Subject: Docking arm for station modules

We integrate modules for one customer's space station. Each new module docks at the axial port and must then be moved to a side port. We need a docking arm that the module carries and that grips a socket on the station. We will take one a year.

The module is 19.6 t and 12 m long, and is moved only in weightlessness. Our controller ramps every start and stop over 20 s. The arm must also survive a stop without the ramp and a run to the end of travel. On the ground it must lift its own weight for tests.

The ports fix the motions. The arm swings 135° about an axis 192 mm above our mounting face and grips. It then backs off 25°, turns up to 120° either way about the socket's axis, and returns the 25°. The axes are square to each other and 735 mm apart. All this may take 90 minutes, even with one motor or one supply rail dead. Without power the arm must hold its position.

The socket has a flat face, a 70 mm bore with a shoulder inside, and three tapered recesses at 120°. The joint must be clamped with 20 kN and released on command.

Our mounting face has two rows of M10 bolts. The front row is 8 mm ahead of the swing axis, with bolts 25 and 70 mm either side of centre. The rear row is 125 mm behind the axis, with bolts at 40 and 110 mm. Each row has a 10 mm dowel at its centre. The launch lock has two 90° cones 120 mm apart with an M12 bolt between them, and needs 70 mm of height at the bolt.

Stowed, with ground covers on, the arm must fit in 1,200 x 520 x 520 mm and weigh at most 90 kg. It works in vacuum under our blankets. Bearings and grease must stay above -20 °C with one rail dead. We supply two separate 27 V rails of 5 A each; control and motor drivers stay in the module.

**Design reasoning**

**A module with inertia but no weight**

I take the module's centre to lie up to 6.7 m from an arm axis, so its inertia is 19,600 x (12²/12 + 6.7²), about 1.12 million kg m². The time limit allows a slow joint, and I take 0.15°/s. A steady 20 s ramp then asks 1.12 million x 0.00262 / 20 = 147 N m. A springy arm can at worst double that, to 294 N m, so I rate both joints at 300 N m. The moving module holds 3.85 J. This energy has to go somewhere whenever a stop isn't ramped.

**Getting over its own shoulder**

The link must pass over the pivot block. A link on one side would have both pivot bearings in one housing, about 50 mm apart. A fork puts them 301 mm apart, so 1,170 N m from the head loads them with 3.9 kN instead of some 23 kN. I choose the fork. Its crotch lies 193 mm from the axis. The shoulder's square rear corner would lie at 197 mm and hit it, so that corner is chamfered back to 174 mm.

A straight link would leave about 40 mm under it at the launch lock. I crank it instead: the neck rises at 40° and the fork falls at 18°, which leaves 80 mm. The neck leaves the lock's cones 28° off their axes, inside their 45° flanks.

**Two motors that cannot block each other**

Each joint gets two 20 W motors with passive no-back couplings, which hold without power. If both motors were geared to one wheel, a dead one held by its no-back would lock the joint. A spur differential adds their speeds instead, so one motor alone gives the same torque at half speed.

The gearhead (288:1), spur gears and a size 40 strain wave gear (100:1) make 240,000:1, so 6,000 rpm becomes 0.15°/s. The output needs only 300 x 0.00262 = 0.8 W, so motor power is no limit. The wave gear is rated at 345 N m and bears 1,400 N m for a moment. Both joints use the same gear case, apart from its input shaft.

**Where 3.85 joules go**

A slip clutch sits before the wave gear. Disc springs press two greased linings with 1,570 N: 2 x 0.1 x 1,570 x 0.0199 = 6.25 N m. At 80% gear efficiency that is 500 N m at the joint when the motors drive, and 780 N m when the module does. If friction rises to 0.15 it is 1,170 N m, still below 1,400, but with a cold gear (55%) 1,700. An unramped stop slips the clutch for about 4 s.

The end stops bypass the clutch, so each has a plug of soft aluminium. The shoulder's plugs are 7 mm across on a 180 mm lever and crush at 1,000 to 1,250 N m. In an overrun the motors may still push with 500 N m, or 2.8 kN at that lever, so the plugs give by 3.85 J / (5.6 kN - 2.8 kN) = 1.4 mm. They are renewed afterwards.

Dowels carry each joint's torque, sized for 1,400 N m. The flexsplines' are stressed most: eight of 6 mm on a 27 mm radius take 6.5 kN each, or 229 MPa in shear, of some 900 for hardened pins.

A thin quill runs through the hollow input shaft, fixed to one side of the joint, and turns the angle sensor on the other. A slipping clutch therefore loses no position.

**Bearings between metals that shrink differently**

The shoulder and drum are aluminium and the fork is titanium. Over the pivots' 301 mm they part by about 0.17 mm in 40 K. A disc spring behind the far pivot bearing takes this up and keeps most of its 3 kN preload. The head's 225 mm bearings sit in a titanium liner with 0.4 mm of radial room in the drum, so the aluminium doesn't squeeze them.

**Pulling the socket shut**

Three petals set the roll. A 68 mm pin enters the bore, and three sprung pawls snap behind the shoulder. An M12 screw then draws the pin in by up to 5 mm. Hooks driven from outside would each need a drive or a linkage; here one screw does the work and locks itself.

Clamping asks 20 kN x 5.4 mm x tan 13° = 25 N m. Either of two latch motors gives 6 x 5 x 0.95 = 28.5 N m, while a freewheel lets the other go. Two switches report latched when the disc springs have given 0.68 mm, which is 20 kN. Run the other way, the screw lifts the pin until a 30° cam on the screw's end draws the pawls in. Pawls and cam have a dry film, because bare steel in vacuum could jam them.

The face ring bears between radii of 62 and 101 mm. It stays fully shut up to 20 kN x 34.8 mm = 700 N m, and heels over at 20 kN x 101 mm = 2,020 N m.

**Cutting one a year**

One arm a year pays for no patterns or dies. The drum and neck are milled from one block of 7075, which avoids a joint at the corner between them. Its rooms have 11 mm corners for a long end mill.

The elbow and fork are a closed box that no cutter could hollow out, so they are a weldment of grade 2 titanium: milled cheeks, sides and collar, and bent panels of 2 to 5 mm. The near cheek alone takes the drive's torque. At 1,400 N m its 16 mm web sees about 1,400,000 / (16 x 110² / 6) = 43 MPa, so a weldable grade beats a stronger one. The pivot bores and the flange are cut after welding, and 2 mm beside each housing takes what the welds draw. Gears are hobbed from 42CrMo4. Motors, wave gears, bearings, sensors and connectors are bought.

**Two rails across two joints**

Each rail has its own harness, filter boards and plugs, and feeds one motor and one heater of every pair. The harnesses pass the shoulder through its hollow far trunnion. At the head a clock-spring cassette carries 36 ways. Slip rings would turn endlessly, which 240° doesn't need, and would add sliding contacts.

**Building and opening it**

The two gear cases are built and their clutches set on the bench. The head is wired and its latch set before it is lowered onto the drum. The fork slides over the shoulder, the trunnions go in from outside, and the drum joins at a flange with 28 M5 screws. Every filter board comes out with its own cover. The red ground cap reaches 263 mm above the axis, past the crotch, so it comes off before the arm swings.

**Against the brief**

- Moving 19.6 t: not settled. By calculation 294 of 300 N m. This is tight, and a centre at 6.8 m uses it up; the buyer must give the module's centre and inertia.
- Unramped stop and overrun: met by calculation with a warm gear; clutch friction is to be tested. A cold gear isn't covered: a temperature sensor at each gear, not in the model yet, must bar cold moves.
- Lifting itself on the ground: about 280 N m estimated against 300, to be tested.
- Motions: met. 135° and ±120°, with stops at -1° and 138°, and at ±123°; axes 735 mm apart, the first at 192 mm.
- Time: met. About 36 minutes, or 70 with one motor dead in each joint.
- One motor or rail dead: met. A jam in the shared gears, clutch or draw screw is not covered, and a dead rail silences one or two of the three contact switches in the face.
- Holding without power: met up to the clutch's slip at 780 N m.
- Clamping with 20 kN and release: met by calculation with only 14% of torque to spare, and none if the thread's friction angle is 12° instead of 10°; that friction and the fit in the socket are to be tested.
- Mounting face and launch lock: met, with 80 mm at the bolt. At the -1° stop the drum dips 15 mm below the mounting face; I must ask whether the module leaves room there.
- Size: met, 1,086 x 464 x 455 mm, measured over the shoulder stop's rear horn.
- Mass: met, 74 kg estimated, with a few kilograms of doubt.
- Supply: met. With one motor running at a time, limited to 1.7 A at most, and three 10 W heaters, a rail gives 2.8 A.
- Above -20 °C on one rail: to be tested, with 30 W of heaters, once the loss through the blankets is worked out.
- Vacuum: not shown. Motors are vacuum rated and gears run in vacuum grease; the bearings' grease, sensors and switches still need such ratings.

The main weak spot is that a slipping clutch passes 780 N m or more, while the socket's face starts to open at 700. It opens on one edge but doesn't let go. This isn't settled: keeping it shut at the shoulder plugs' 1,250 N m takes 36 kN, so stiffer disc springs and a larger latch drive, unless the buyer allows the gap in a fault.

design.py (build123d, millimetres) builds the pieces and their assembly, and ends with product, the parts list, where each made piece names the folder of its shop programs. Its other words: bodies: what moves as one, the first standing still; joins: how the copies of a body hold; joints: a tree, each at 0 in the pose drawn; stops: copies that meet at the end of a range; couples: gears, screws, belts and cables; followers: pushed along until they touch; springs: their two ends; cables: drawn only; order: each copy with the way it comes from, and how far; show: about six seconds of the product at work; stands: false if it is held, hung or bolted down; mounted: what a wall, door or bench holds; yearly: how many are made in a year; spec: the ratings, loads, sizes and flows of such a product; drives: what moves each axis; tools: tool points with their payload. Part 1 of 4:

FILE: design.py
"""Re-docking arm of a space station module: a shoulder, a cranked link and a turning head with a latch."""

from functools import cache
from math import asin, acos, atan2, cos, degrees, hypot, pi, radians, sin, tan

from build123d import *


# ---- Fasteners and fits
PITCH = {3: 0.5, 4: 0.7, 5: 0.8, 6: 1, 8: 1.25, 10: 1.5, 12: 1.75}  # ISO 261 coarse
CLEAR = {3: 3.4, 4: 4.5, 5: 5.5, 6: 6.6, 8: 9}  # ISO 273 medium
CAP_HEAD = {3: 5.5, 4: 7, 5: 8.5, 6: 10, 8: 13}  # ISO 4762
COUNTERBORE = {3: 6.5, 4: 7.5, 5: 9.5, 6: 11, 8: 14}
SUNK_HEAD = 2.24  # ISO 10642: head over thread diameter
LEAD_IN = 0.5
SLIP = 0.05  # off the diameter of a pilot or journal
WIDE_SLIP = 0.15  # off a pilot of more than 150
PRESS, DOWEL_PLAY = 0.02, 0.03  # off a reamed hole that grips a dowel; on one that slips over it
GLAND = 8  # M8 cable gland
BUFFER_HOLE, BUFFER_PRESS = (5, 5.5), 0.04  # for the shank of a stop's crush plug
HEATER = (18, 25, 0.5, 5.5)  # its foil, and the height of its thermostat

# ---- Axes
SHOULDER_X, SHOULDER_Z = 735, 192
NECK_ANGLE, FORK_ANGLE = 40, 18
SHOULDER_RANGE, HEAD_RANGE = 135, 120
SHOULDER_OVERRUN, HEAD_OVERRUN = (1, 3), 3  # the buffers lie so far past the ends
LATCH_STROKE, LATCH_RELEASED, LATCH_LIFT = 5, 7.5, 8  # the pin's way in to its stop, out to its switch and out to its stop

# ---- Drum and neck; u runs along the neck from the drum's foot, v across it
DRUM_R, DRUM_BOTTOM, DRUM_TOP = 140, 13, 160
NECK_V, NECK_WALL, EDGE_R = 76, 8, 12
RIM_CHAMFER, RIM_CHAMFER_END = 2, 65  # round the deck as far as this x, and round the bottom cover
SPLIT_U, NECK_FLANGE, ELBOW_FLANGE, FLANGE_COVE = 343, 5, 7, 6
FLANGE_Y, FLANGE_V, FLANGE_CORNER = 152, 90, 8
RAMP_X, RAMP_TOP, RAMP_BLEND, RAMP_COVE, NOSE_X, DECK_R = 98, (150, 187), 60, 10, 158, 156
ROUNDED_END_U, ROUNDED_LENGTHS, ROUNDING_PILOT, ROUNDING_LIFT = 324, (75, 232), 1, 0.1  # the rounded edges run out before the flange
PANEL_LOW, PANEL_HIGH, PANEL_DEPTH, PANEL_COVE = 33, 146, 3, 6
PANEL_AT, PANEL_HALF, SIDE_PANEL_DEPTH = (112.5, 157.5, 202.5, 247.5), 21, 4
BAY_X, BAY_COVE, BAY_HIGH = (7, 81), 9, 138
SIDE_PANELS = ([(60, 33), (128, 33), (128, 138), (60, 138)],
               [(137, 38), (150, 38), (249, 126), (180, 216), (163, 200), (163, 137), (137, 137)])
BULKHEAD, SPLINE_Z, BULKHEAD_TOP = 58, 66, 69
GEAR_ROOM_R, GEAR_ROOM_X, GEAR_ROOM_Y = 126, 180, 110
LOOP_ROOM_R, BOSS_R = 108, 120
LINER_R, LINER_GAP, LINER_FLANGE, LINER_LIP, LINER_SKIRT, LINER_PILOT = 116, 0.4, (119.3, 3), 3, 2, (86, 92)  # the head bearings' liner
MOTOR_ROOMS = ((GEAR_ROOM_X, GEAR_ROOM_Y, 108), (163, 93, 152))  # x, y and top of each step
NECK_ROOMS = ((274, DRUM_R - NECK_WALL, -69, 69), (246, DRUM_R - NECK_WALL, -69, 28), (185, 116, -52, 8))  # u, y, v, v
ROOM_CORNER = 11
LOOP_GATE, LOOP_GATE_W, LOOP_GATE_TOP = -35, 24, 100  # where the head's cable enters the drum
COVER_FLOOR, COVER_TAIL = 3, 122  # the tail lies under the neck
HATCH_U, HATCH_Y, HATCH_T, HATCH_CORNER = (113.5, 188), 124, 2, 6  # its lower edge closes on the bottom cover's tail
VENT_X, VENT_SIZE, VENT_SCREW_Y = 143, (12, 84, 9), 35
STUD_AT, STUD_Z, STUD_SIZE, STUD_HOLE = 169, (27, 153), (8, 7), (4, 8)  # studs for the thermal blanket
# Under the arm's centre of mass, the module's launch lock draws two 90 degree cones into cups with an M12 bolt.
# The neck swings away 28 degrees off their axes, so it leaves them with 17 to spare
HOLD_DOWN_U, HOLD_DOWN_Y, HOLD_DOWN_CUP, HOLD_DOWN_RELIEF = 215, 60, 22, (14, 8)

# ---- Head
MAIN_BEARING, MAIN_BEARING_Z = (180, 225, 22), 114  # 71836
COLLAR_R, COLLAR_RIM, COLLAR_TOP, COLLAR_FLAT_R, COLLAR_NECK, COLLAR_BOLT_R = 134, 168, 182, 118, 183, 124
SCALLOP, SCALLOP_Z, SCALLOP_AT = [(116, -14), (141, -36), (141, 36), (116, 14)], 163, range(-120, 121, 30)
STOP_R, STOP_H, STOP_AT, HEAD_BUFFER = 106, 11, 152, (9, 12)
HEAD_R, HEAD_SKIRT_R, HEAD_LOW, HEAD_TOP, LUG_R, LUG_HALF = 105, 98, 184, 200, 118, 8
HEAD_CEILING, HEAD_ROOM_R, SHAFT_BORE_R, SHAFT_FLOOR, SHAFT_BOLT_R = 188, 76, 80, 118, 85
FACE_R, FACE_TOP, FACE_CONE, FACE_INNER_R, FACE_OUTER_R = 104, 212, (62, 41), 77, 94
PLUNGER_AT, PLUNGER_D = (-23, 97, 217), 16
PETAL_FOOT_TOP = HEAD_TOP - 0.2  # clear of the face ring
PETAL_X, PETAL_Z, PETAL_ROOT, PETAL_TIP, PETAL_T = 86, 193, (91, 52), (149, 36), 6
PETAL_CONE = ((104.5, 205), (151, 264))
PIN_R, PIN_BULGE_R, PIN_SEAM, PIN_POINT, PIN_NOSE_R = 26, 34, (21, 257), 283, 6
PIN_FLARE = (206, 221, 232)
PIN_FOOT, NUT_T, WELL_R = 179, 8, 15
PAWL_Z, PAWL_D, PAWL_IN, PAWL_OUT, PAWL_TRAVEL = 229, 16, 11, 38, 5
PAWL_SPRING_DROP, PAWL_SPRING_HOLE, PAWL_PIN_AT = 3.9, (5, 10.5), (24, 221)
CAM_Z, CAM_DEPTH, CAM_WEB, CAM_MOUTH_R, CAM_ANGLE = 236.8, 8.5, 3.5, 12.2, 30  # draws the pawls in by 4.3 at the switch, where 4 makes them flush
WELL_Z = CAM_Z - LATCH_LIFT  # the well's floor meets the cam's lip, and so ends the pin's way out
STEM_D, STEM_HEX, STEM_CORNER = 9, (7, 3.2), 0.6  # the cam sits on a hexagon
GUIDE_Z, GUIDE_FLOOR, GUIDE_R, GUIDE_FLANGE_R, GUIDE_FLANGE_Z = 158, 166, 32, 48, 194
LATCH_SPRING, LATCH_NESTED = (25.4, 50, 3, 1.1), 2  # DIN 2093 A 50: bore, outside, thickness and cone
THRUST_BEARING, THRUST_WASHER_T = (17, 30, 4), 1  # AXK 1730 between two washers AS 1730
SPRING_SEAT, SPRING_SEAT_SPIGOT = (31, 5), (25.2, 5.5)  # diameter and height
LATCH_STACK_Z = GUIDE_Z - LATCH_NESTED * LATCH_SPRING[2] - LATCH_SPRING[3]
SPRING_SEAT_Z = LATCH_STACK_Z - SPRING_SEAT[1]
DRAW_D, DRAW_HEAD, DRAW_THREAD_END, DRAW_PILOT = 12, (24, SPRING_SEAT_Z - THRUST_BEARING[2]), 200, 8
BELL_Z, BELL_FLOOR, BELL_R, BELL_RIM = 131, 136, 41, (180, 186)
LATCH_TEETH, LATCH_MOTOR, LATCH_SENSOR_L, LATCH_RING_Z, LATCH_RING_T = (20, 100), (28, 64), 40, 174, 5  # module 1
LATCH_MOTOR_R, LATCH_UNITS_AT = sum(LATCH_TEETH) / 2, (67, 247, 157)  # motors A and B, and the latch's sensor unit
LOAD_SWITCH, LOAD_SWITCH_R, LOAD_SWITCH_AT = (5, 0.5, 24), 47, (37, 277)  # M5 x 0.5 and its length
HEAD_SOCKET_R, HEAD_SOCKET_AT = 61.5, (25, 289, 127, 187)  # looms A and B, and the angle sensor's rails A and B
SPLICE, SPLICE_R, SPLICE_AT = (16, 10), 65, (40, 274)  # where each loom branches
COIL_R, COIL_AT, COIL_TURNS, COIL_PITCH = 13, (359, 315), 2.5, 6  # the service length in each loom, and in the boards' leads
CASSETTE, CASSETTE_Z, CASSETTE_PIN = (71, 80, 104), (82, 104), (-92, 0)  # clock spring: its radii, height and stay
HUB_LEAD_BEND = 7.5  # of the leads from its hub to the head's sockets

# ---- Elbow and fork; s runs from the shoulder's axis toward the elbow
ELBOW_Y, ELBOW_V, ELBOW_WALL, ELBOW_LIP, PANEL_Y = 134, 80, 4, 7, 114
COLLAR_END_U, ELBOW_TOP_ANGLE, ELBOW_BENDS = 408, 20, (16, 24)
COLLAR_BAND, SEAM_BEVEL = (0.8, 42), 1.5  # the collar's raised band: height and length; the groove along the top panel
SEAM_S, SEAM_LEAN = 292, 8
CHEEK_R, CHEEK_TAPER, CHEEK_IN, CHEEK_OUT, FORK_GAP = 50, 5, 162, 192, 2  # the gap to the housings takes what welding draws the cheeks
PAD_S, CREASE_S, CREASE_Y, KNEE_S, INNER_CREASE_S, CROTCH_S = 52, 116, 218, 255, 120, 193
CHEEK_WALL, CHANNEL_T, SKIN_T, CHEEK_ROOM_S = 7, 5, 2, 50
STRUCK_WALL = 12  # of the far cheek, where it meets the buffers
GUIDE_SPOTS, DIMPLES = ((302, 316), (420, 339)), ((333, 249), (368, 232))

# ---- Shoulder, seen from the near side with its axis as origin
SHOULDER_OUTLINE = [(-60, -152), (172, -152), (172, 23), (87, 97), (-60, 97)]
SHOULDER_ROOM = [(-55, -142, 38), (154, -142, 20), (154, 15, 20), (70, 89, 20), (-55, 89, 36)]
BODY_HALF, PLATE_FLOOR, PLATE_TOP, PLATE_RIM, PLATE_COVE = 84, 92, 98, 5, 4
WEB = (13, 31)
WEB_WINDOWS = ([(-40, -130), (25, -130), (25, -112), (-40, -80)], [(-40, 76), (-40, 45), (20, 45), (20, 76)])
PLATE_SCREWS = [(-49, -141), (162, -141), (162, -71), (162, 18), (84, 86), (-49, 86)]
PLATE_DOWELS = [(163, -128), (121, 55)]  # they hold the pivot in line with the gear case, and carry its torque
PAD_TOP, HOUSING_R, HOUSING_TOP, HOUSING_BOSS_R, HOUSING_BOLT_R = 94, 83, 146, 53, 75.5
PIVOT_BEARING, PIVOT_BEARING_Z = (65, 90, 13), 144  # 71913
PIVOT_LIP, PIVOT_SPACER_T, PIVOT_SPRING = (35, 4), 2.5, (74, 89.6)  # behind the outer rings: a spacer on the near side, a disc spring on the far one
SHOULDER_STOP_H, SHOULDER_STOP_RING_H, SHOULDER_STOP_SEAT, SHOULDER_STOP_BOLT_R, SHOULDER_STOP_BACK = 22, 11, 4.5, 74, (70, 90)
SHOULDER_LEVER, SHOULDER_HORN, SHOULDER_BUFFER = 180, (10, 20), (7, 12)  # the buffers' lever; the horn's length past them and its depth there
TRUNNION_D, TRUNNION_FLANGE_R, TRUNNION_FLANGE_T, TRUNNION_BOLT_R, TRUNNION_DISH = 72, 49, 9, 42, (34, 6)
CABLE_BORE, CABLE_WAY, CABLE_WINDOW_Z, WINDOW_BUSH = 44, 20, 173, (23, 30, 1.5, 15)  # the bush: outside, flange, its thickness, length
LEVER_R, LEVER_TIP, LEVER_CORNER, LEVER_LENGTH, LEVER_T, LEVER_HUB, LEVER_PIN_R = 30, 22, 5, 82, 8, (22, 12), 10
LEVER_WASHER, CAP_WASHER = (36, 2), (6.4, 18, 1.6)
BASE_TOP, BASE_HALF, BASE_REAR, BASE_ARCH, BEAM_ANGLE, BEAM_SIZE, BEAM_X = 40, 140, 872, 28, 28, (30, 53), 642
FRONT_FOOT_X, FRONT_FOOT, REAR_FOOT_X = 727, (30, 170), 860  # the feet that are bolted to the module
BOX_SIZE, BOX_AT, BOX_WALL, LID_T = (72, 52, 57), (735, -194, 60), 4, 3
BRACKET = [(677, -99), (677, -107), (741, -160, 6), (741, -191), (767, -191), (767, -99)]
BRACKET_H = 28
SEAT_R, SEAT_T, SEAT_SPIGOT = 91, 8, 14
CAP_R, CAP_H, CAP_T, CAP_CLAMP_R, CAP_CLAMP_AT, CLAMP_SIZE = 53, 158, 2, 75, (10, 130, 250), (20, 42, 20)

# ---- Strain wave gear of size 40, 100:1, from the circular spline's back
WAVE_RATIO, SPLINE_R, SPLINE_T, SPLINE_BOLT_R, CUP_R, CUP_L, CUP_BOSS_R, CUP_BOLT_R = 100, 67.5, 17, 60, 52, 44, 32, 24
WAVE_BORE, WAVE_FLAT = 14, 6
CUP_BORE, CUP_SPIGOT, CUP_DOWEL_R, CUP_DOWEL = 24, 5, 27, (6, 14, 5)  # the dowel's diameter, length and pressed length

# ---- Gear case of either joint, from the underside of its lower plate
MODULE, PINION_Z, SIDE_Z, CARRIER_Z, WHEEL_Z, SUN_Z, PLANET_Z, BACKLASH = 1.25, 18, 90, 48, 80, 24, 18, 0.1
GEARHEAD_RATIO, MOTOR_D, MOTOR_STACK, MOTOR_SPREAD = 288, 32, (38, 12, 42), 22  # gearhead, no-back, motor
MOTOR_SHAFT = (6, 2.5)  # diameter and flat
LOWER_T, ROOM_TOP, CASE_TOP = 6, 45, 52
CASE_IN_DRUM, CASE_IN_SHOULDER, CASE_TURN = BULKHEAD - CASE_TOP, WEB[1] + CASE_TOP, -42
PILLARS, PILLAR_D, PILLAR_THREAD, PILLAR_SPIGOT = [(0, 62), (0, -62), (85, 70), (85, -70)], 12, 14, (8, 2.5)
CASE_SCREWS, CASE_DOWELS = [(20, 78), (20, -78), (55, 72), (55, -72), (98, 0)], [(37, 74), (37, -74)]
CARRIER_H, SUN_B_H, SUN_A_H, SUN_W, CAGE_H = (9, 16), 16.8, 25.3, 4.5, (30.6, 33.6)
SIDE_A_H, SIDE_B_H, SIDE_W, PINION_H = 34.5, 39.5, 4, (34, 44)
PLANET_W, PLANET_L, PLANET_HUB, PLANET_PIN, POST_R = 8, 14.5, 0.75, 5, 22  # the hubs keep the teeth 0.4 or more from those that pass them
CLUTCH_R, CLUTCH_H, CLUTCH_D, CLUTCH_BUSH_D, LINING_T, WHEEL_W, PRESSURE_T, STACK_T = 26, 9, 24, 28, 1, 6, 4, 4.4
QUILL_D, QUILL_BORE, QUILL_L, SENSOR_SIZE, SENSOR_EARS, SENSOR_Z = 6, 6.8, 123, (40, 12), 38, 24
QUILL_ROOT_D, QUILL_ROOT, QUILL_FLAT, QUILL_POINT = 5.5, (2.3, 6), (1.5, 18), 2  # its two flats and their lengths
COUPLING_LEAF, COUPLING_PRESS = (0.3, 13, 8), 0.2
BOARD_SIZE, BOARD_CORNER, POST_H = (78, 36, 1.6), 2, 6
BOARD_COVER, BOARD_WINDOW = (96, 68, 3), (86, 44)  # each board comes out with its cover
HARNESS_PLUG, SIGNAL_PLUG, MOTOR_PLUGS, PLUG_HEIGHT = (-2, 0), (25.5, 0), [(-33, 9), (-33, -9)], 7  # screw-locked sockets on the board
DIFF_X = MODULE * (WHEEL_Z + CARRIER_Z) / 2
PLANET_R = (SUN_Z + PLANET_Z) / 2
PLANET_SPREAD = degrees(asin(PLANET_Z / 2 / PLANET_R))


# ---- Places
def polar(r, angle):
    return r * cos(radians(angle)), r * sin(radians(angle))


def ring(r, count, start=0):
    return [polar(r, start + 360 * k / count) for k in range(count)]


def both(points):
    """The points and their mirror images across the x axis."""
    return [(x, side * y) for x, y in points for side in (1, -1)]


def level(z, points):
    """Places on a face at height z that looks up."""
    return [Pos(x, y, z) for x, y in points]


def under(z, points):
    """Places on a face at height z that looks down."""
    return [Pos(x, y, z) * Rot(180, 0, 0) for x, y in points]


def along_neck(u, v):
    """x and z of a point u along the neck and v above its middle."""
    c, s = polar(1, NECK_ANGLE)
    return u * c - v * s, u * s + v * c


def along_fork(s, t):
    """x and z of a point s along the fork and t above its middle."""
    c, n = polar(1, FORK_ANGLE)
    return SHOULDER_X - s * c + t * n, SHOULDER_Z + s * n + t * c


def crossing(p, first, q, second):
    """Where the line through p at the first angle meets the line through q at the second."""
    (ax, ay), (bx, by) = polar(1, first), polar(1, second)
    k = ((q[0] - p[0]) * by - (q[1] - p[1]) * bx) / (ax * by - ay * bx)
    return p[0] + k * ax, p[1] + k * ay


def fork_half(s):
    """Half the fork's height."""
    return CHEEK_R / cos(radians(CHEEK_TAPER)) + s * tan(radians(CHEEK_TAPER))


SIDE = Rot(90, 0, 0)  # a side view's x and y, with z toward the near side
PIVOT = Pos(SHOULDER_X, 0, SHOULDER_Z) * SIDE
FORK = PIVOT * Rot(0, 0, -FORK_ANGLE)
FAR = Rot(180, 0, 0)
NECK = Location(Plane((0, 0, 0), (0, 1, 0), (cos(radians(NECK_ANGLE)), 0, sin(radians(NECK_ANGLE)))))  # x is y, y is v, z is u
BELLY = NECK * Pos(0, -NECK_V, 0) * Rot(90, 0, 0)  # the neck's underside: x is y, y is u
BEAM = Pos(BEAM_X, 0, 0) * Location(Plane((0, 0, 0), (0, -1, 0), (-cos(radians(BEAM_ANGLE)), 0, -sin(radians(BEAM_ANGLE)))))  # its front face
ROOF = Pos(SHOULDER_X, 0, SHOULDER_Z + SHOULDER_OUTLINE[-1][1])
CASE_ON_WEB = Pos(0, 0, CASE_IN_SHOULDER) * Rot(0, 0, CASE_TURN) * FAR
CASES = (PIVOT * CASE_ON_WEB, Pos(0, 0, CASE_IN_DRUM))

SEAM = [crossing((-SEAM_S, 0), 90 + SEAM_LEAN, (0, side * fork_half(0)), -side * CHEEK_TAPER) for side in (1, -1)]  # in the fork
SEAM_TOP, SEAM_BOTTOM = (along_fork(-x, t) for x, t in SEAM)
ELBOW_TOP = [along_neck(COLLAR_END_U, ELBOW_V), crossing(along_neck(0, ELBOW_V), NECK_ANGLE, SEAM_TOP, -ELBOW_TOP_ANGLE), SEAM_TOP]
ELBOW_BOTTOM = [SEAM_BOTTOM, crossing(along_neck(0, -ELBOW_V), NECK_ANGLE, SEAM_BOTTOM, CHEEK_TAPER - FORK_ANGLE), along_neck(COLLAR_END_U, -ELBOW_V)]
CHEEK_FLARE = degrees(atan2(CREASE_Y - ELBOW_Y, KNEE_S - CREASE_S))

FLANGE_SCREWS = both([(37 * k, 84) for k in range(-3, 4)] + [(144, 82), (-144, 82)]) + [(y, 25 * k) for y in (146, -146) for k in range(-2, 3)]
FLANGE_DOWELS = [(92.5, 84), (-92.5, -84)]
COVER_SCREWS = [polar(133, a) for a in range(75, 300, 30)] + both([(115, 116)])
COVER_DOWELS = ring(133, 2, 90)  # they clock the head's quill
STUDS = [Rot(0, 0, STUD_AT) * Pos(DRUM_R, 0, z) * Rot(0, 90, 0) for z in STUD_Z]
HATCH_SCREWS = [(y, 181) for y in (-105, -35, 35, 105)] + [(y, 135) for y in (-117, 117)]
COLLAR_SCREWS = ring(COLLAR_BOLT_R, 12, 15)
COLLAR_DOWELS = both([polar(126, 150)])  # they lead the stops' load into the drum
BUFFER_R, BUFFER_Z, LUG_STOPS_AT = (STOP_R + COLLAR_FLAT_R) / 2, (HEAD_LOW + PETAL_Z) / 2, HEAD_RANGE + HEAD_OVERRUN + LUG_HALF
STOP_SCREWS, STOP_DOWELS = both([polar(BUFFER_R, 9)]), both([polar(BUFFER_R, 3.3)])  # the dowels take the buffer's load
STOP_ENDS = [Rot(0, 0, side * (STOP_AT - LUG_STOPS_AT)) * Pos(BUFFER_R, -side * HEAD_BUFFER[1], BUFFER_Z - COLLAR_TOP) * Rot(-90 * side, 0, 0) for side in (-1, 1)]  # z points to the lug
SHAFT_SCREWS = ring(SHAFT_BOLT_R, 12, 22.5)
SHAFT_DOWELS = [polar(SHAFT_BOLT_R, a) for a in (7.5, 67.5, 187.5, 277.5)]  # unevenly spaced, so that the head goes on one way only
FACE_SCREWS = ring(FACE_INNER_R, 3, 40) + ring(FACE_INNER_R, 3, 60)
RIM_HOLES = ring(FACE_OUTER_R, 24)
PETAL_SCREWS, RIM_SCREWS = RIM_HOLES[:2] + RIM_HOLES[-1:], [p for k, p in enumerate(RIM_HOLES) if 1 < k % 8 < 7]
PETALS, PETAL_DOWELS = [Rot(0, 0, a) for a in (0, 120, 240)], both([polar(94.5, 7.5)])  # the dowels lie under the face ring
PLUNGERS = [polar(FACE_INNER_R, a) for a in PLUNGER_AT]
RIM_DOWELS = ring(FACE_OUTER_R, 2, -7.5)
GUIDE_SCREWS = ring(40, 6)
NUT_SCREWS, GUIDE_DOWELS = ring(19, 6, 30), ring(20, 2)  # the dowels keep the nut from turning
BELL_SCREWS, BELL_DOWELS = ring(19.5, 4), ring(19.5, 2, 45)
LATCH_UNITS, LATCH_POSTS = [polar(LATCH_MOTOR_R, a) for a in LATCH_UNITS_AT], ring(63, 4, 20)
LATCH_MOTOR_SCREWS = ring(10.5, 2)
LOAD_SWITCHES, HEAD_SOCKETS = [polar(LOAD_SWITCH_R, a) for a in LOAD_SWITCH_AT], [polar(HEAD_SOCKET_R, a) for a in HEAD_SOCKET_AT]
SPLINE_SCREWS, CUP_SCREWS = ring(SPLINE_BOLT_R, 8, 22.5), ring(CUP_BOLT_R, 8, 22.5)
# Dowels carry each joint's torque beside the screws
# Each spline is bolted to its mate on their pilot, and the mate's dowel holes are drilled and reamed through the spline's.
# The two are then parted, washed and marked, and stay a pair.
SPLINE_DOWELS, CUP_DOWELS, TRUNNION_DOWELS = ring(SPLINE_BOLT_R, 4), ring(CUP_DOWEL_R, 8), both([polar(TRUNNION_BOLT_R, a) for a in (45, 90, 135)])
HOUSING_SCREWS, HOUSING_DOWELS = ring(HOUSING_BOLT_R, 8, 22.5), ring(HOUSING_BOLT_R, 4, 45)
TRUNNION_SCREWS = ring(TRUNNION_BOLT_R, 8, 22.5)
TRUNNION_CAP_SCREWS = ring(28, 3)
SHOULDER_STOP_SCREWS, SHOULDER_STOP_DOWELS = ring(SHOULDER_STOP_BOLT_R, 6, 27), ring(SHOULDER_STOP_BOLT_R, 6, 57)
# Square to the far cheek's bottom edge when it meets one buffer, and to its top edge when it meets the other
HORNS_AT = (FORK_ANGLE - CHEEK_TAPER + 90 - SHOULDER_OVERRUN[0], FORK_ANGLE + CHEEK_TAPER - 90 + SHOULDER_RANGE + SHOULDER_OVERRUN[1])
HORN_SEAT = CHEEK_R + SHOULDER_BUFFER[1]
HORNS = [Rot(0, 0, a) * Pos(HORN_SEAT, side * SHOULDER_LEVER, SHOULDER_STOP_H / 2) * Rot(0, -90, 0) for a, side in zip(HORNS_AT, (1, -1))]  # z points to the cheek
LEVER_PINS = ring(LEVER_PIN_R, 2, 90 + FORK_ANGLE)
SENSOR_SCREWS = ring(SENSOR_EARS, 2)
MOTORS = [(DIFF_X + x, y) for x, y in both([polar(MODULE * (PINION_Z + SIDE_Z) / 2, MOTOR_SPREAD)])]
MOTOR_SCREWS = ring(13, 4, 45)
PLANET_PINS = [polar(PLANET_R, a + side * PLANET_SPREAD) for a in (0, 180) for side in (1, -1)]
BASE_SCREWS, BASE_DOWELS = both([(FRONT_FOOT_X - SHOULDER_X, 47), (70, 62)]), [(x, -sum(WEB) / 2) for x in (-30, 125)]  # from the shoulder's axis
MOUNT_HOLES, MOUNT_DOWELS = both([(FRONT_FOOT_X, 25), (FRONT_FOOT_X, 70), (REAR_FOOT_X, 40), (REAR_FOOT_X, 110)]), [(FRONT_FOOT_X, 0), (REAR_FOOT_X, 0)]
BEAM_SCREWS = [(40 * k, 15) for k in range(-3, 4)]
SUPPLY_PLUGS = [(35, -112), (-15, -112)]  # rails A and B, on the far side plate
PLUG_SCREWS, PLUG_D, PLUG_FLANGE, PLUG_H = ring(16.3, 4, 45), 22, 29, 16  # shell size 14; the plug's coupling ring stays above the screws' heads
ROOF_HOLE, LEAD_HOLE = 20, (25, 4)  # for the checkout connector's leads and the stow switch's
CAP_SCREWS, CLAMP_SCREW_Y = [polar(CAP_CLAMP_R, a) for a in CAP_CLAMP_AT], 14
SEAT_SCREWS = [(-15, 36), (15, 36), (-15, -38), (15, -38)]
BRACKET_SCREWS, LID_SCREWS, BOX_SCREWS = [(715, -117), (753, -125)], [(13, -6), (25, -6)], both([(-31, 23.5), (31, 23.5)])
SWITCH_Y = 17  # the plunger, out from the box's back
BOARD_SCREWS = both([(-10, 14), (30, 14)])
BOARD_COVER_SCREWS = both([(-27, 28), (27, 28)])
REAR = SHOULDER_OUTLINE[1][0]
BOARDS_IN_SHOULDER = [Location(Plane((REAR, y, -35), (0, 0, 1), (-1, 0, 0))) for y in (-98, -24)]  # one a rail on the rear wall, z inward
BOARDS_IN_NECK = [BELLY * Pos(y, 290, 0) * Rot(0, 180, 0) for y in (-66, 66)]  # under the neck, z inward


# ---- Sketches and holes that many pieces use
UP, DOWN = (Align.CENTER, Align.CENTER, Align.MIN), (Align.CENTER, Align.CENTER, Align.MAX)


def outline(points, plane=Plane.XY, radius=0):
    """A polygon; a point's third number rounds that corner, and radius the others."""
    corners = [p[:2] for p in points]
    if sum(a[0] * b[1] - a[1] * b[0] for a, b in zip(corners, corners[1:] + corners[:1])) < 0:
        corners.reverse()
    with BuildSketch(plane) as sketch:
        Polygon(*corners, align=None)
        for x, y, r in ((*p, radius)[:3] for p in points):
            if r:
                fillet(sketch.vertices().sort_by_distance((x, y, 0))[0], r)
    return sketch.sketch


def round_nooks(sketch, radius):
    """Rounds the inside corners of an outline, as the end mill leaves them."""
    face = sketch.sketch_local.face()
    nooks = [v for v in sketch.vertices() if sum(face.is_inside((v.X + x, v.Y + y, 0)) for x, y in ring(0.5, 36, 5)) > 19]
    fillet(nooks, radius)


def broken(points):
    """The corners of a turned section (r, z); a point's third number chamfers that corner."""
    corners = []
    for before, (r, z, *size), after in zip(points[-1:] + points[:-1], points, points[1:] + points[:1]):
        for other in (before, after) if size else ():
            share = size[0] / hypot(other[0] - r, other[1] - z)
            corners.append((r + (other[0] - r) * share, z + (other[1] - z) * share))
        if not size:
            corners.append((r, z))
    return corners


def section(points):
    return outline(broken(points), Plane.XZ)


def tube(inner, outer, low, high, lead=0):
    """The section of a plain ring between two radii."""
    return section([(r, z, lead) if lead and r else (r, z) for r, z in ((inner, low), (outer, low), (outer, high), (inner, high))])


def folded(points, thickness, radius):
    """The section of a bent sheet: the points run along its outside, and the metal lies to their right."""
    ways = [degrees(atan2(b[1] - a[1], b[0] - a[0])) for a, b in zip(points, points[1:])]
    aside = lambda p, way: (p[0] + polar(thickness, way - 90)[0], p[1] + polar(thickness, way - 90)[1])
    left, right = [points[0]], [aside(points[0], ways[0])]
    for p, first, second in zip(points[1:], ways, ways[1:]):
        turns_right = sin(radians(second - first)) < 0
        left.append((*p, radius + thickness * turns_right))
        right.append((*crossing(aside(p, first), first, aside(p, second), second), radius + thickness * (not turns_right)))
    return outline(left + [points[-1], aside(points[-1], ways[-1])] + right[::-1])


def teeth(module, count, z):
    """Involute spur teeth of 20 degrees, one of them on +x."""
    pitch = module * count / 2
    base, root, tip = pitch * cos(radians(20)), pitch - 1.25 * module, pitch + module
    involute = lambda r: degrees(tan(acos(base / r)) - acos(base / r))
    half = lambda r: 90 / count - degrees(BACKLASH / 4 / pitch) + involute(pitch) - involute(max(r, base))
    radii = (max(root, base), (max(root, base) + tip) / 2, tip)
    edges = []
    for a in (360 * k / count for k in range(count)):
        for side in (-1, 1):
            edges.append(Edge.make_three_point_arc(*(polar(r, a + side * half(r)) for r in radii)))
            if root < base:
                edges.append(Edge.make_line(polar(root, a + side * half(root)), polar(base, a + side * half(base))))
        edges.append(Edge.make_three_point_arc(polar(tip, a - half(tip)), polar(tip, a), polar(tip, a + half(tip))))
        edges.append(Edge.make_three_point_arc(polar(root, a + half(root)), polar(root, a + 180 / count), polar(root, a + 360 / count - half(root))))
    return Face(Wire.make_circle(tip + 1), [Wire(edges)]).moved(Pos(0, 0, z))


def cut_teeth(module, count, low, high):
    extrude(teeth(module, count, low), high - low, dir=(0, 0, 1), mode=Mode.SUBTRACT)


def holes(places, diameter, depth):
    with Locations(*places):
        Cylinder(diameter / 2, depth, align=DOWN, mode=Mode.SUBTRACT)


def tapped(places, size, depth):
    """Blind tapped holes: the thread, and the tap drill beyond it."""
    holes(places, size, depth)
    holes(places, size - PITCH[size], depth + 2 * PITCH[size])


def counterbored(places, size, depth, sunk):
    holes(places, CLEAR[size], depth)
    holes(places, COUNTERBORE[size], sunk)


def cups(places, mouth, relief, depth):
    """Seats for 90 degree cones, with a drilled relief for their points."""
    holes(places, relief, depth)
    with Locations(*places):
        Cone(relief / 2, mouth / 2, (mouth - relief) / 2, align=DOWN, mode=Mode.SUBTRACT)


def countersunk(places, size, depth):
    holes(places, CLEAR[size], depth)
    with Locations(*places):
        Cone(size / 2, SUNK_HEAD * size / 2, (SUNK_HEAD - 1) * size / 2, align=DOWN, mode=Mode.SUBTRACT)


def flat(at, low, high):
    """A flat on a shaft, facing +x."""
    with Locations((at, 0, low)):
        Box(20, 40, high - low, align=(Align.MIN, Align.CENTER, Align.MIN), mode=Mode.SUBTRACT)


def flatted_bore(diameter, at, low, high):
    """A bore for a shaft with a flat."""
    with BuildSketch(Plane.XY.offset(low)) as bore:
        Circle(diameter / 2)
        with Locations((at, 0)):
            Rectangle(diameter, diameter, align=(Align.MIN, Align.CENTER), mode=Mode.SUBTRACT)
    extrude(bore.sketch, high - low, mode=Mode.SUBTRACT)


def moved(place, places):
    return [place * p for p in places]


def board_window(place, wall):
    with BuildSketch(Plane(place)) as window:
        RectangleRounded(*BOARD_WINDOW, ROOM_CORNER)
    extrude(window.sketch, wall, mode=Mode.SUBTRACT)


# ---- Drum and neck
def neck_profile():
    heel = crossing(along_neck(0, -NECK_V), NECK_ANGLE, (0, DRUM_BOTTOM), 0)
    nose = crossing(along_neck(0, NECK_V), NECK_ANGLE, (NOSE_X, 0), 90)
    end = SPLIT_U - NECK_FLANGE
    return [(0, DRUM_BOTTOM), heel, along_neck(end, -NECK_V), along_neck(end, NECK_V), nose, (*RAMP_TOP, RAMP_COVE), (RAMP_X, DRUM_TOP, RAMP_BLEND), (0, DRUM_TOP)]


def edge_rounding(length):
    """What a corner rounding cutter takes off an edge along -y, with its round run-out at the origin."""
    pilot, lift = ROUNDING_PILOT, ROUNDING_LIFT
    with BuildPart() as cutter:
        with BuildSketch(Plane.XZ) as form:
            Polygon((0, -EDGE_R + lift), (EDGE_R + pilot, -EDGE_R + lift), (EDGE_R + pilot, 1), (0, 1), align=None)
            with Locations((EDGE_R + pilot, -EDGE_R + lift)):
                Circle(EDGE_R, mode=Mode.SUBTRACT)
        revolve(form.sketch, Axis.Z, 180)
        extrude(form.sketch, length)
    return cutter.part.moved(Pos(-pilot - lift, 0, 0))


def deck_chamfer():
    """What a chamfer mill takes off the deck's edge, with its run-outs before the ramps."""
    reach, path = RIM_CHAMFER + 1, DRUM_R + 1
    with BuildPart() as cutter:
        form = outline([(path - reach, DRUM_TOP), (path, DRUM_TOP - reach), (path + reach, DRUM_TOP)], Plane.XZ)
        revolve(form.rotate(Axis.Z, 90), Axis.Z, 180)
        for side in (1, -1):
            extrude(form.rotate(Axis.Z, 90 * side), RIM_CHAMFER_END, dir=(1, 0, 0))
        with Locations(*level(DRUM_TOP, both([(RIM_CHAMFER_END, path)]))):
            Cone(0, reach, reach, align=DOWN)
    return cutter.part


@cache
def round_panel():
    """A shallow pocket in the drum's wall, about +x, with a cove all round."""
    with BuildPart() as pocket:
        revolve(tube(DRUM_R - PANEL_DEPTH, DRUM_R + 20, PANEL_LOW - 1, PANEL_HIGH + 1).rotate(Axis.Z, -PANEL_HALF), Axis.Z, 2 * PANEL_HALF)
        fillet([e for e in pocket.edges() if hypot(*tuple(e @ 0.5)[:2]) < DRUM_R + 15], PANEL_COVE)
    return pocket.part


@cache
def side_bay():
    """The first pocket of the near side: its floor follows the drum, and ends in a cove."""
    first, last = BAY_X
    with BuildPart() as pocket:
        with BuildSketch(Plane.XY.offset(PANEL_LOW - 1)) as plan:
            Polygon((first, -DRUM_R - 20), (last, -DRUM_R - 20), (last, -DRUM_R / 2), (first, -DRUM_R / 2), align=None)
            Circle(DRUM_R - PANEL_DEPTH, mode=Mode.SUBTRACT)
            fillet(plan.vertices().sort_by(Axis.Y)[-1], BAY_COVE)
        extrude(amount=BAY_HIGH - PANEL_LOW + 2)
        fillet([e for e in pocket.edges() if (e @ 0.5).Y > -DRUM_R - 15 and not (abs((e % 0.5).Z) > 0.9 and (e @ 0.5).X > first + 1)], PANEL_COVE)
    return pocket.part


def motor_room(x, y):
    """The room behind the bearing boss, where the motors stand."""
    with BuildSketch(Plane.XY.offset(BULKHEAD)) as room:
        Polygon((0, -y), (x, -y), (x, y), (0, y), align=None)
        Circle(BOSS_R, mode=Mode.SUBTRACT)
        fillet(room.vertices(), ROOM_CORNER)
    return room.sketch


def gear_room(z, wall=0):
    with BuildSketch(Plane.XY.offset(z)) as room:
        Circle(GEAR_ROOM_R)
        add(outline([(0, -GEAR_ROOM_Y), (GEAR_ROOM_X - wall, -GEAR_ROOM_Y, ROOM_CORNER), (GEAR_ROOM_X - wall, GEAR_ROOM_Y, ROOM_CORNER), (0, GEAR_ROOM_Y)]))
    return room.sketch


@cache
def make_drum():
    with BuildPart() as drum:
        extrude(outline(neck_profile(), Plane.XZ), DRUM_R, both=True)
        revolve(tube(0, DRUM_R, DRUM_BOTTOM, DRUM_TOP).rotate(Axis.Z, 90), Axis.Z, 180)
        holes(level(SPLIT_U, [(0, 0)]), 2 * DECK_R, SPLIT_U - DRUM_TOP)
        for side, length in zip((1, -1), ROUNDED_LENGTHS):
            corner = NECK * Location(Plane((-DRUM_R, side * NECK_V, ROUNDED_END_U), (0, -1, 0), (-1, 0, 0)))
            cutter = (edge_rounding(length) if side > 0 else edge_rounding(length).mirror(Plane.YZ)).moved(corner)
            add([cutter, cutter.mirror(Plane.XZ)], mode=Mode.SUBTRACT)
        add(deck_chamfer(), mode=Mode.SUBTRACT)
        with BuildSketch(Plane(NECK).offset(SPLIT_U)):
            RectangleRounded(2 * FLANGE_Y, 2 * FLANGE_V, FLANGE_CORNER)
        extrude(amount=-NECK_FLANGE)
        # pockets that lighten the walls
        add([round_panel().rotate(Axis.Z, a) for a in PANEL_AT], mode=Mode.SUBTRACT)
        add([side_bay(), side_bay().mirror(Plane.XZ)], mode=Mode.SUBTRACT)
        for panel in SIDE_PANELS:
            for y in (DRUM_R - SIDE_PANEL_DEPTH, -DRUM_R):
                extrude(outline(panel, Plane.XZ.offset(y), 5.5), SIDE_PANEL_DEPTH, mode=Mode.SUBTRACT)
        # seat of the bearings' liner, room for the cable loop and pilot of the circular spline
        free, recess, seat = LINER_R + LINER_GAP, LINER_FLANGE[0] + 0.3, DRUM_TOP - LINER_FLANGE[1]
        revolve(section([(0, BULKHEAD), (20, BULKHEAD), (20, SPLINE_Z), (SPLINE_R + SLIP / 2, SPLINE_Z), (SPLINE_R + SLIP / 2, BULKHEAD_TOP), (LOOP_ROOM_R, BULKHEAD_TOP),
                         (LOOP_ROOM_R, LINER_PILOT[1]), (free, LINER_PILOT[1]), (free, seat), (recess, seat), (recess, DRUM_TOP), (0, DRUM_TOP)]), Axis.Z, mode=Mode.SUBTRACT)
        # rooms for the gear case, the motors and the boards
        extrude(gear_room(BULKHEAD), -BULKHEAD, mode=Mode.SUBTRACT)
        for x, y, top in MOTOR_ROOMS:
            extrude(motor_room(x, y), top - BULKHEAD, mode=Mode.SUBTRACT)
        with BuildSketch(Plane.XY.offset(BULKHEAD)):
            with Locations(polar(LOOP_ROOM_R + 8, LOOP_GATE)):
                SlotCenterToCenter(30, LOOP_GATE_W, rotation=LOOP_GATE)
        extrude(amount=LOOP_GATE_TOP - BULKHEAD, mode=Mode.SUBTRACT)
        for u, y, low, high in NECK_ROOMS:
            extrude(outline([(-y, low), (y, low), (y, high), (-y, high)], Plane(NECK).offset(u), ROOM_CORNER), SPLIT_U - u, mode=Mode.SUBTRACT)
        holes(moved(NECK, level(SPLIT_U, FLANGE_SCREWS)), CLEAR[5], NECK_FLANGE)
        holes(moved(NECK, level(SPLIT_U, FLANGE_DOWELS)), 6.1, NECK_FLANGE)
        tapped(level(DRUM_TOP, COLLAR_SCREWS[1:-1]), 6, 14)
        holes(level(DRUM_TOP, COLLAR_SCREWS[:1] + COLLAR_SCREWS[-1:]), 6, 14)
        holes(level(DRUM_TOP, COLLAR_DOWELS), 8 - PRESS, 10)
        holes(level(DRUM_TOP, both([(VENT_X, VENT_SCREW_Y)])), 4, 10)
        holes(level(DRUM_TOP, [(VENT_X, 0)]), CLEAR[6], 10)
        holes(level(SPLINE_Z, SPLINE_SCREWS), 6, SPLINE_Z - BULKHEAD)
        holes(level(SPLINE_Z, SPLINE_DOWELS), 6 - PRESS, SPLINE_Z - BULKHEAD)
        holes(level(BULKHEAD_TOP, CASE_SCREWS), CLEAR[6], BULKHEAD_TOP - BULKHEAD)
        holes(level(BULKHEAD_TOP, CASE_DOWELS), 5 + DOWEL_PLAY, BULKHEAD_TOP - BULKHEAD)
        holes(level(BULKHEAD_TOP, [CASSETTE_PIN]), 8 - PRESS, BULKHEAD_TOP - BULKHEAD)
        tapped(under(DRUM_BOTTOM, COVER_SCREWS), 4, 10)
        holes(under(DRUM_BOTTOM, COVER_DOWELS), 5 - PRESS, 8)
        tapped(STUDS, *STUD_HOLE)
        tapped(moved(BELLY, level(0, HATCH_SCREWS)), 4, 8)
        tapped(moved(BELLY, level(0, [(0, HOLD_DOWN_U)])), 12, 16)
        cups(moved(BELLY, level(0, [(side * HOLD_DOWN_Y, HOLD_DOWN_U) for side in (1, -1)])), HOLD_DOWN_CUP, *HOLD_DOWN_RELIEF)
        for board in BOARDS_IN_NECK:
            board_window(board, NECK_WALL)
            holes(moved(board, under(0, BOARD_COVER_SCREWS)), 4, NECK_WALL)
    return drum.part


def make_bearing_liner():
    # It hangs by its flange, clear of the drum's bore, so the aluminium shrinks without squeezing the bearings.
    # Its thin skirt, turned to the measured pilot bore, centres it
    seat, bore, pilot, lip = MAIN_BEARING[1] / 2, LOOP_ROOM_R - LINER_SKIRT, LOOP_ROOM_R - SLIP / 2, MAIN_BEARING_Z - LINER_LIP
    flange_r, flange_z = LINER_FLANGE[0], DRUM_TOP - LINER_FLANGE[1]
    with BuildPart() as liner:
        revolve(section([(bore, LINER_PILOT[0], LEAD_IN), (pilot, LINER_PILOT[0], LEAD_IN), (pilot, lip), (LINER_R, lip, LEAD_IN), (LINER_R, flange_z), (flange_r, flange_z),
                         (flange_r, DRUM_TOP), (seat, DRUM_TOP, 1), (seat, MAIN_BEARING_Z), (bore, MAIN_BEARING_Z, LEAD_IN)]), Axis.Z)
    return liner.part


QUILL_SOCKET = (QUILL_ROOT_D - PRESS, QUILL_ROOT[0] - PRESS / 2)  # diameter and flat


def make_bottom_cover():
    with BuildPart() as cover:
        with BuildSketch() as plan:
            Circle(DRUM_R)
            add(outline([(0, -COVER_TAIL), (DRUM_R, -COVER_TAIL, 12), (DRUM_R, COVER_TAIL, 12), (0, COVER_TAIL)]))
            round_nooks(plan, ROOM_CORNER)
        extrude(amount=DRUM_BOTTOM)
        chamfer(cover.edges().group_by(Axis.Z)[0], RIM_CHAMFER)
        extrude(gear_room(COVER_FLOOR, GEAR_ROOM_X - GEAR_ROOM_R - 4), DRUM_BOTTOM, mode=Mode.SUBTRACT)
        Cylinder(8, CASE_IN_DRUM, align=UP)  # holds the quill
        flatted_bore(*QUILL_SOCKET, 0, CASE_IN_DRUM)
        holes(level(DRUM_BOTTOM, COVER_DOWELS), 5 + DOWEL_PLAY, 5)
        countersunk(under(0, COVER_SCREWS), 4, DRUM_BOTTOM)
    return cover.part


def make_hatch():
    # closes the motors' way in under the neck
    with BuildPart() as hatch:
        extrude(outline([(-HATCH_Y, HATCH_U[0]), (HATCH_Y, HATCH_U[0]), (HATCH_Y, HATCH_U[1]), (-HATCH_Y, HATCH_U[1])], radius=HATCH_CORNER), HATCH_T)
        holes(level(HATCH_T, HATCH_SCREWS), CLEAR[4], HATCH_T)
    return hatch.part


def make_vent_cover():
    width, length, height = VENT_SIZE
    with BuildPart() as vent:
        with BuildSketch():
            RectangleRounded(width, length, 4)
        extrude(amount=height)
        Box(width, 30, 2, align=UP, mode=Mode.SUBTRACT)  # the air's way
        counterbored(level(height, both([(0, VENT_SCREW_Y)])), 4, height, 4)
    return vent.part


# ---- Elbow and fork, one titanium weldment
def make_elbow_collar():
    length = COLLAR_END_U - SPLIT_U
    with BuildPart() as collar:
        with BuildSketch():
            RectangleRounded(2 * FLANGE_Y, 2 * FLANGE_V, FLANGE_CORNER)
        extrude(amount=ELBOW_FLANGE)
        for proud, height in (COLLAR_BAND, (0, length)):
            with BuildSketch():
                RectangleRounded(2 * (ELBOW_Y + proud), 2 * (ELBOW_V + proud), EDGE_R + proud)
            extrude(amount=height)
        fillet(collar.faces().filter_by(Plane.XY).sort_by(Axis.Z)[1].inner_wires()[0].edges(), FLANGE_COVE)
        with BuildSketch():
            RectangleRounded(2 * (ELBOW_Y - ELBOW_WALL), 2 * (ELBOW_V - ELBOW_WALL), ROOM_CORNER)
        extrude(amount=length, mode=Mode.SUBTRACT)
        holes(under(0, FLANGE_SCREWS), 5, ELBOW_FLANGE + FLANGE_COVE)
        holes(under(0, FLANGE_DOWELS), 6 - PRESS, ELBOW_FLANGE + FLANGE_COVE)
    return collar.part

def elbow_outline(z, inset=0):
    """The elbow from the side; inset moves its top and bottom in, and lets its ends run out."""
    def chain(points, radius):
        ways = [degrees(atan2(b[1] - a[1], b[0] - a[0])) for a, b in zip(points, points[1:])]
        aside = lambda p, way, on: tuple(c + a + b for c, a, b in zip(p, polar(inset, way - 90), polar(on * inset, way)))
        first, last = aside(points[0], ways[0], -1), aside(points[2], ways[1], 1)
        return [first, (*crossing(first, ways[0], last, ways[1]), radius), last]
    return outline(chain(ELBOW_TOP, ELBOW_BENDS[0] + ELBOW_WALL - inset) + chain(ELBOW_BOTTOM, ELBOW_BENDS[1] + inset), Plane.XY.offset(z))


@cache
def make_near_elbow_side():
    with BuildPart() as side:
        extrude(elbow_outline(PANEL_Y), ELBOW_Y - PANEL_Y)
        ends = [Vector((a[0] + b[0]) / 2, (a[1] + b[1]) / 2, ELBOW_Y) for a, b in ((ELBOW_TOP[0], ELBOW_BOTTOM[2]), (SEAM_TOP, SEAM_BOTTOM))]
        fillet([e for e in side.edges().group_by(Axis.Z)[-1] if min(((e @ 0.5) - p).length for p in ends) > 1], EDGE_R)
        chamfer(side.edges().group_by(Axis.Z)[0].sort_by(Axis.Y)[-3:], SEAM_BEVEL)
        extrude(elbow_outline(PANEL_Y, ELBOW_LIP), ELBOW_Y - PANEL_Y - ELBOW_WALL, mode=Mode.SUBTRACT)
        countersunk(level(ELBOW_Y, GUIDE_SPOTS), 5, ELBOW_WALL)
        holes(level(ELBOW_Y, DIMPLES), 9, 1)
    return side.part


def make_far_elbow_side():
    with BuildPart() as side:
        add(mirror(make_near_elbow_side(), Plane.XY, mode=Mode.PRIVATE))
    return side.part


def make_top_panel():
    with BuildPart() as panel:
        extrude(folded(top_panel_line(), ELBOW_WALL, ELBOW_BENDS[0]), PANEL_Y, both=True)
    return panel.part


def make_bottom_panel():
    with BuildPart() as panel:
        extrude(folded(ELBOW_BOTTOM, ELBOW_WALL, ELBOW_BENDS[1]), PANEL_Y, both=True)
    return panel.part


def shortened(end, toward, by):
    share = by / hypot(toward[0] - end[0], toward[1] - end[1])
    return end[0] + (toward[0] - end[0]) * share, end[1] + (toward[1] - end[1]) * share


def top_panel_line():
    """It butts against the channel with its inner edge."""
    return ELBOW_TOP[:2] + [shortened(SEAM_TOP, ELBOW_TOP[1], ELBOW_WALL * tan(radians(FORK_ANGLE + CHEEK_TAPER - ELBOW_TOP_ANGLE)))]


def channel_line():
    return [SEAM[0], (-CROTCH_S, fork_half(CROTCH_S)), (-CROTCH_S, -fork_half(CROTCH_S)), SEAM[1]]


def make_fork_channel():
    with BuildPart() as channel:
        extrude(folded(channel_line(), CHANNEL_T, CHANNEL_T + 2), PANEL_Y, both=True)
    return channel.part


def cheek_room(first, last, wall, plane, scale=1, start=0):
    """A pocket between the cheek's top and bottom walls, from s = first to s = last."""
    return outline([(-(s - start) * scale, side * (fork_half(s) - wall)) for s, side in ((first, -1), (first, 1), (last, 1), (last, -1))], plane, ROOM_CORNER)


FLARE = Pos(-CREASE_S, 0, CREASE_Y) * Rot(0, -CHEEK_FLARE, 0)  # the cheek's flaring outer face


def fork_cheek(flare_wall):
    with BuildPart() as cheek:
        with BuildSketch(Plane.XY.offset(PANEL_Y)):
            Circle(CHEEK_R)
            add(outline([SEAM[1], polar(CHEEK_R, CHEEK_TAPER - 90), polar(CHEEK_R, 90 - CHEEK_TAPER), SEAM[0]]))
        extrude(amount=CREASE_Y - PANEL_Y)
        plan = [(2 * CHEEK_R, CHEEK_IN), (2 * CHEEK_R, CHEEK_OUT), (-PAD_S, CHEEK_OUT), (-CREASE_S, CREASE_Y), (-KNEE_S, ELBOW_Y), (-2 * SEAM_S, ELBOW_Y), (-2 * SEAM_S, PANEL_Y),
                (-CROTCH_S, PANEL_Y), (-INNER_CREASE_S, CHEEK_IN)]
        extrude(outline(plan, Plane.XZ), SEAM_S, both=True, mode=Mode.INTERSECT)
        # hollow behind the inner skin
        extrude(cheek_room(CHEEK_ROOM_S, INNER_CREASE_S + 5, CHEEK_WALL, Plane.XY.offset(PANEL_Y)), CHEEK_OUT - PANEL_Y - 16, mode=Mode.SUBTRACT)
        extrude(cheek_room(CREASE_S + 5, KNEE_S - 5, flare_wall, Plane(FLARE).offset(-ELBOW_WALL), 1 / cos(radians(CHEEK_FLARE)), CREASE_S), -CHEEK_OUT, mode=Mode.SUBTRACT)
        with BuildSketch(Plane.XY.offset(PANEL_Y)):
            with Locations((-CHEEK_ROOM_S, 0)):
                SlotCenterToCenter(CHEEK_ROOM_S, CABLE_WAY)
        extrude(amount=CHEEK_OUT - PANEL_Y - 10, mode=Mode.SUBTRACT)
        bore = TRUNNION_D / 2
        revolve(section([(0, CHEEK_IN), (bore, CHEEK_IN), (bore, CHEEK_OUT - LEAD_IN), (bore + LEAD_IN, CHEEK_OUT), (0, CHEEK_OUT)]), Axis.Z, mode=Mode.SUBTRACT)
        holes(level(CHEEK_OUT, TRUNNION_DOWELS), 6 - PRESS, 9)
        tapped(level(CHEEK_OUT, TRUNNION_SCREWS), 6, 12)
    return cheek.part


def make_near_cheek():
    return fork_cheek(CHEEK_WALL)


def make_far_cheek():
    with BuildPart() as cheek:
        add(mirror(fork_cheek(STRUCK_WALL), Plane.XY, mode=Mode.PRIVATE))
    return cheek.part


SKIN_S, SKIN_INSET = (HOUSING_BOSS_R + 5, CROTCH_S - 4), 3


def skin_line():
    end = shortened((-CROTCH_S, PANEL_Y), (-INNER_CREASE_S, CHEEK_IN), CROTCH_S - SKIN_S[1])
    return [end, (-INNER_CREASE_S, CHEEK_IN), (-SKIN_S[0], CHEEK_IN)]


def make_cheek_skin():
    # closes the cheek on its inner side
    with BuildPart() as skin:
        extrude(folded(skin_line(), SKIN_T, SKIN_T + 1).moved(SIDE), SEAM_S, both=True)
        extrude(outline([(-s, side * (fork_half(s) - SKIN_INSET)) for s, side in ((0, -1), (0, 1), (SEAM_S, 1), (SEAM_S, -1))]), CHEEK_OUT, mode=Mode.INTERSECT)
    return skin.part


CABLE_GUIDE, GUIDE_THREAD, GUIDE_SLOT = (18, 32, 10, 22), 13.5, 6  # diameter, length, eye and eye's height; the harness snaps in through the slot


def make_cable_guide():
    diameter, length, eye, height = CABLE_GUIDE
    with BuildPart() as guide:
        revolve(tube(0, diameter / 2, 0, length, LEAD_IN), Axis.Z)
        tapped(under(0, [(0, 0)]), 5, GUIDE_THREAD)
        holes([Pos(diameter / 2, 0, height) * Rot(0, 90, 0)], eye, diameter)
        with Locations((0, 0, height)):
            Box(diameter, GUIDE_SLOT, length, align=UP, mode=Mode.SUBTRACT)
    return guide.part


# ---- Shoulder
BODY = PIVOT.inverse()  # from the product's frame into the shoulder's
ON_AXIS = Pos(SHOULDER_X, 0, 0)  # on the module, under the shoulder's axis


def make_shoulder_body():
    with BuildPart() as body:
        extrude(outline(SHOULDER_OUTLINE), BODY_HALF, both=True)
        # two rooms, and the web that carries the gear case
        extrude(outline(SHOULDER_ROOM, Plane.XY.offset(WEB[1])), BODY_HALF, mode=Mode.SUBTRACT)
        extrude(outline(SHOULDER_ROOM, Plane.XY.offset(WEB[0])), -2 * BODY_HALF, mode=Mode.SUBTRACT)
        for window in WEB_WINDOWS:
            extrude(outline(window, Plane.XY.offset(WEB[0]), 8.5), WEB[1] - WEB[0], mode=Mode.SUBTRACT)
        with BuildSketch(Plane(CASE_ON_WEB).offset(CASE_TOP)):
            with Locations((MOTORS[0][0], 0)):
                SlotCenterToCenter(2 * MOTORS[0][1], MOTOR_D + 6, rotation=90)
        extrude(amount=WEB[1] - WEB[0], mode=Mode.SUBTRACT)
        with BuildSketch(Plane.XY.offset(WEB[0])):
            Circle(SENSOR_SIZE[0] / 2 + 3)
            SlotCenterToCenter(2 * SENSOR_EARS, 2 * ROOM_CORNER, rotation=CASE_TURN)
        extrude(amount=SENSOR_Z - WEB[0], mode=Mode.SUBTRACT)
        holes(level(WEB[1], [(0, 0)]), 9, WEB[1] - SENSOR_Z)
        holes(moved(CASE_ON_WEB, under(CASE_TOP, SENSOR_SCREWS)), 3, WEB[1] - SENSOR_Z)
        holes(moved(CASE_ON_WEB, under(CASE_TOP, CASE_SCREWS)), CLEAR[6], WEB[1] - WEB[0])
        holes(moved(CASE_ON_WEB, under(CASE_TOP, CASE_DOWELS)), 5 + DOWEL_PLAY, WEB[1] - WEB[0])
        for board in BOARDS_IN_SHOULDER:
            board_window(board, REAR - SHOULDER_ROOM[1][0])
            tapped(moved(board, under(0, BOARD_COVER_SCREWS)), 4, 9)
        holes(level(BODY_HALF, PLATE_DOWELS) + under(-BODY_HALF, PLATE_DOWELS), 8 - PRESS, 9)
        tapped(level(BODY_HALF, PLATE_SCREWS) + under(-BODY_HALF, PLATE_SCREWS), 6, 14)
        holes(moved(BODY * ROOF, level(0, SEAT_SCREWS)), 5, 10)
        holes(moved(BODY * ROOF, level(0, [(0, 0)])), ROOF_HOLE, 10)
        holes(moved(BODY * ON_AXIS, under(BASE_TOP, BASE_SCREWS)), 8, 12)
        holes(moved(BODY * ON_AXIS, under(BASE_TOP, BASE_DOWELS)), 8 - PRESS, 10)
        holes(moved(BODY * ON_AXIS, under(BASE_TOP, [LEAD_HOLE])), CLEAR[6], 12)
    return body.part


@cache
def plate_recess():
    """Inside a side plate's rim, with a cove all round."""
    with BuildPart() as recess:
        with BuildSketch(Plane.XY.offset(PLATE_FLOOR)):
            add(outline(SHOULDER_OUTLINE, radius=PLATE_RIM + PLATE_COVE + 1))
            offset(amount=-PLATE_RIM)
        extrude(amount=PLATE_TOP)
        fillet(recess.edges().group_by(Axis.Z)[0], PLATE_COVE)
    return recess.part


def side_plate(near):
    with BuildPart() as plate:
        with BuildSketch(Plane.XY.offset(BODY_HALF)) as plan:
            add(outline(SHOULDER_OUTLINE, radius=2))
            Circle(HOUSING_R)
            round_nooks(plan, 5)
        extrude(amount=PLATE_TOP - BODY_HALF)
        add(plate_recess(), mode=Mode.SUBTRACT)
        holes(level(PLATE_TOP, [(0, 0)]), 2 * HOUSING_R + 2, PLATE_TOP - PLATE_FLOOR)
        holes(level(PLATE_TOP, PLATE_SCREWS), COUNTERBORE[6], PLATE_TOP - PLATE_FLOOR)
        revolve(section([(0, PLATE_FLOOR), (SPLINE_R, PLATE_FLOOR), (SPLINE_R, PAD_TOP, LEAD_IN), (0, PAD_TOP)]), Axis.Z)  # the housing's pilot
        holes(level(PAD_TOP, [(0, 0)]), CABLE_BORE, PAD_TOP)
        holes(level(PLATE_FLOOR, PLATE_SCREWS), CLEAR[6], PLATE_FLOOR)
        holes(under(BODY_HALF, PLATE_DOWELS), 8 + DOWEL_PLAY, 5.5)
        countersunk(under(BODY_HALF, HOUSING_SCREWS), 6, PLATE_FLOOR - BODY_HALF)
        if near:
            holes(level(PAD_TOP, SPLINE_SCREWS), 6, PAD_TOP)
            holes(level(PAD_TOP, SPLINE_DOWELS), 6 - PRESS, PAD_TOP)
        else:  # carries the supply connectors, and the dowels of the stop's housing
            holes(level(PLATE_FLOOR, HOUSING_DOWELS), 8 + DOWEL_PLAY, PLATE_FLOOR)
            holes(level(PLATE_FLOOR, SUPPLY_PLUGS), PLUG_D + 0.5, PLATE_FLOOR)
            holes([p * q for p in level(PLATE_FLOOR, SUPPLY_PLUGS) for q in level(0, PLUG_SCREWS)], 3, PLATE_FLOOR)
            mirror(plate.part, Plane.XY, mode=Mode.REPLACE)
    return plate.part


def make_near_side_plate():
    return side_plate(True)


def make_far_side_plate():
    return side_plate(False)


HOUSING_END, PIVOT_SEAT_Z = CHEEK_IN - FORK_GAP, PIVOT_BEARING_Z - PIVOT_SPACER_T


def pivot_housing(far):
    # the bearing's outer ring slides in its seat down to -20 C
    bore, seat, lip_r, ceiling = SPLINE_R + SLIP / 2, (PIVOT_BEARING[1] + SLIP) / 2, PIVOT_LIP[0], PIVOT_SEAT_Z - PIVOT_LIP[1]
    boss = HOUSING_BOSS_R - SLIP / 2
    with BuildPart() as housing:
        revolve(section([(bore, PLATE_FLOOR, LEAD_IN), (HOUSING_R, PLATE_FLOOR), (HOUSING_R, HOUSING_TOP, 1), (boss, HOUSING_TOP), (boss, HOUSING_END, LEAD_IN),
                         (seat, HOUSING_END, LEAD_IN), (seat, PIVOT_SEAT_Z), (lip_r, PIVOT_SEAT_Z), (lip_r, ceiling), (bore, ceiling)]), Axis.Z)
        tapped(under(PLATE_FLOOR, HOUSING_SCREWS), 6, 14)
        if far:  # carries the shoulder's stop on its boss
            holes(under(PLATE_FLOOR, HOUSING_DOWELS), 8 - PRESS, 12)
            tapped(level(HOUSING_TOP, SHOULDER_STOP_SCREWS), 6, 14)
            holes(level(HOUSING_TOP, SHOULDER_STOP_DOWELS), 8 - PRESS, 10)
    return housing.part


def make_pivot_housing():
    return pivot_housing(False)


def make_far_pivot_housing():
    return pivot_housing(True)
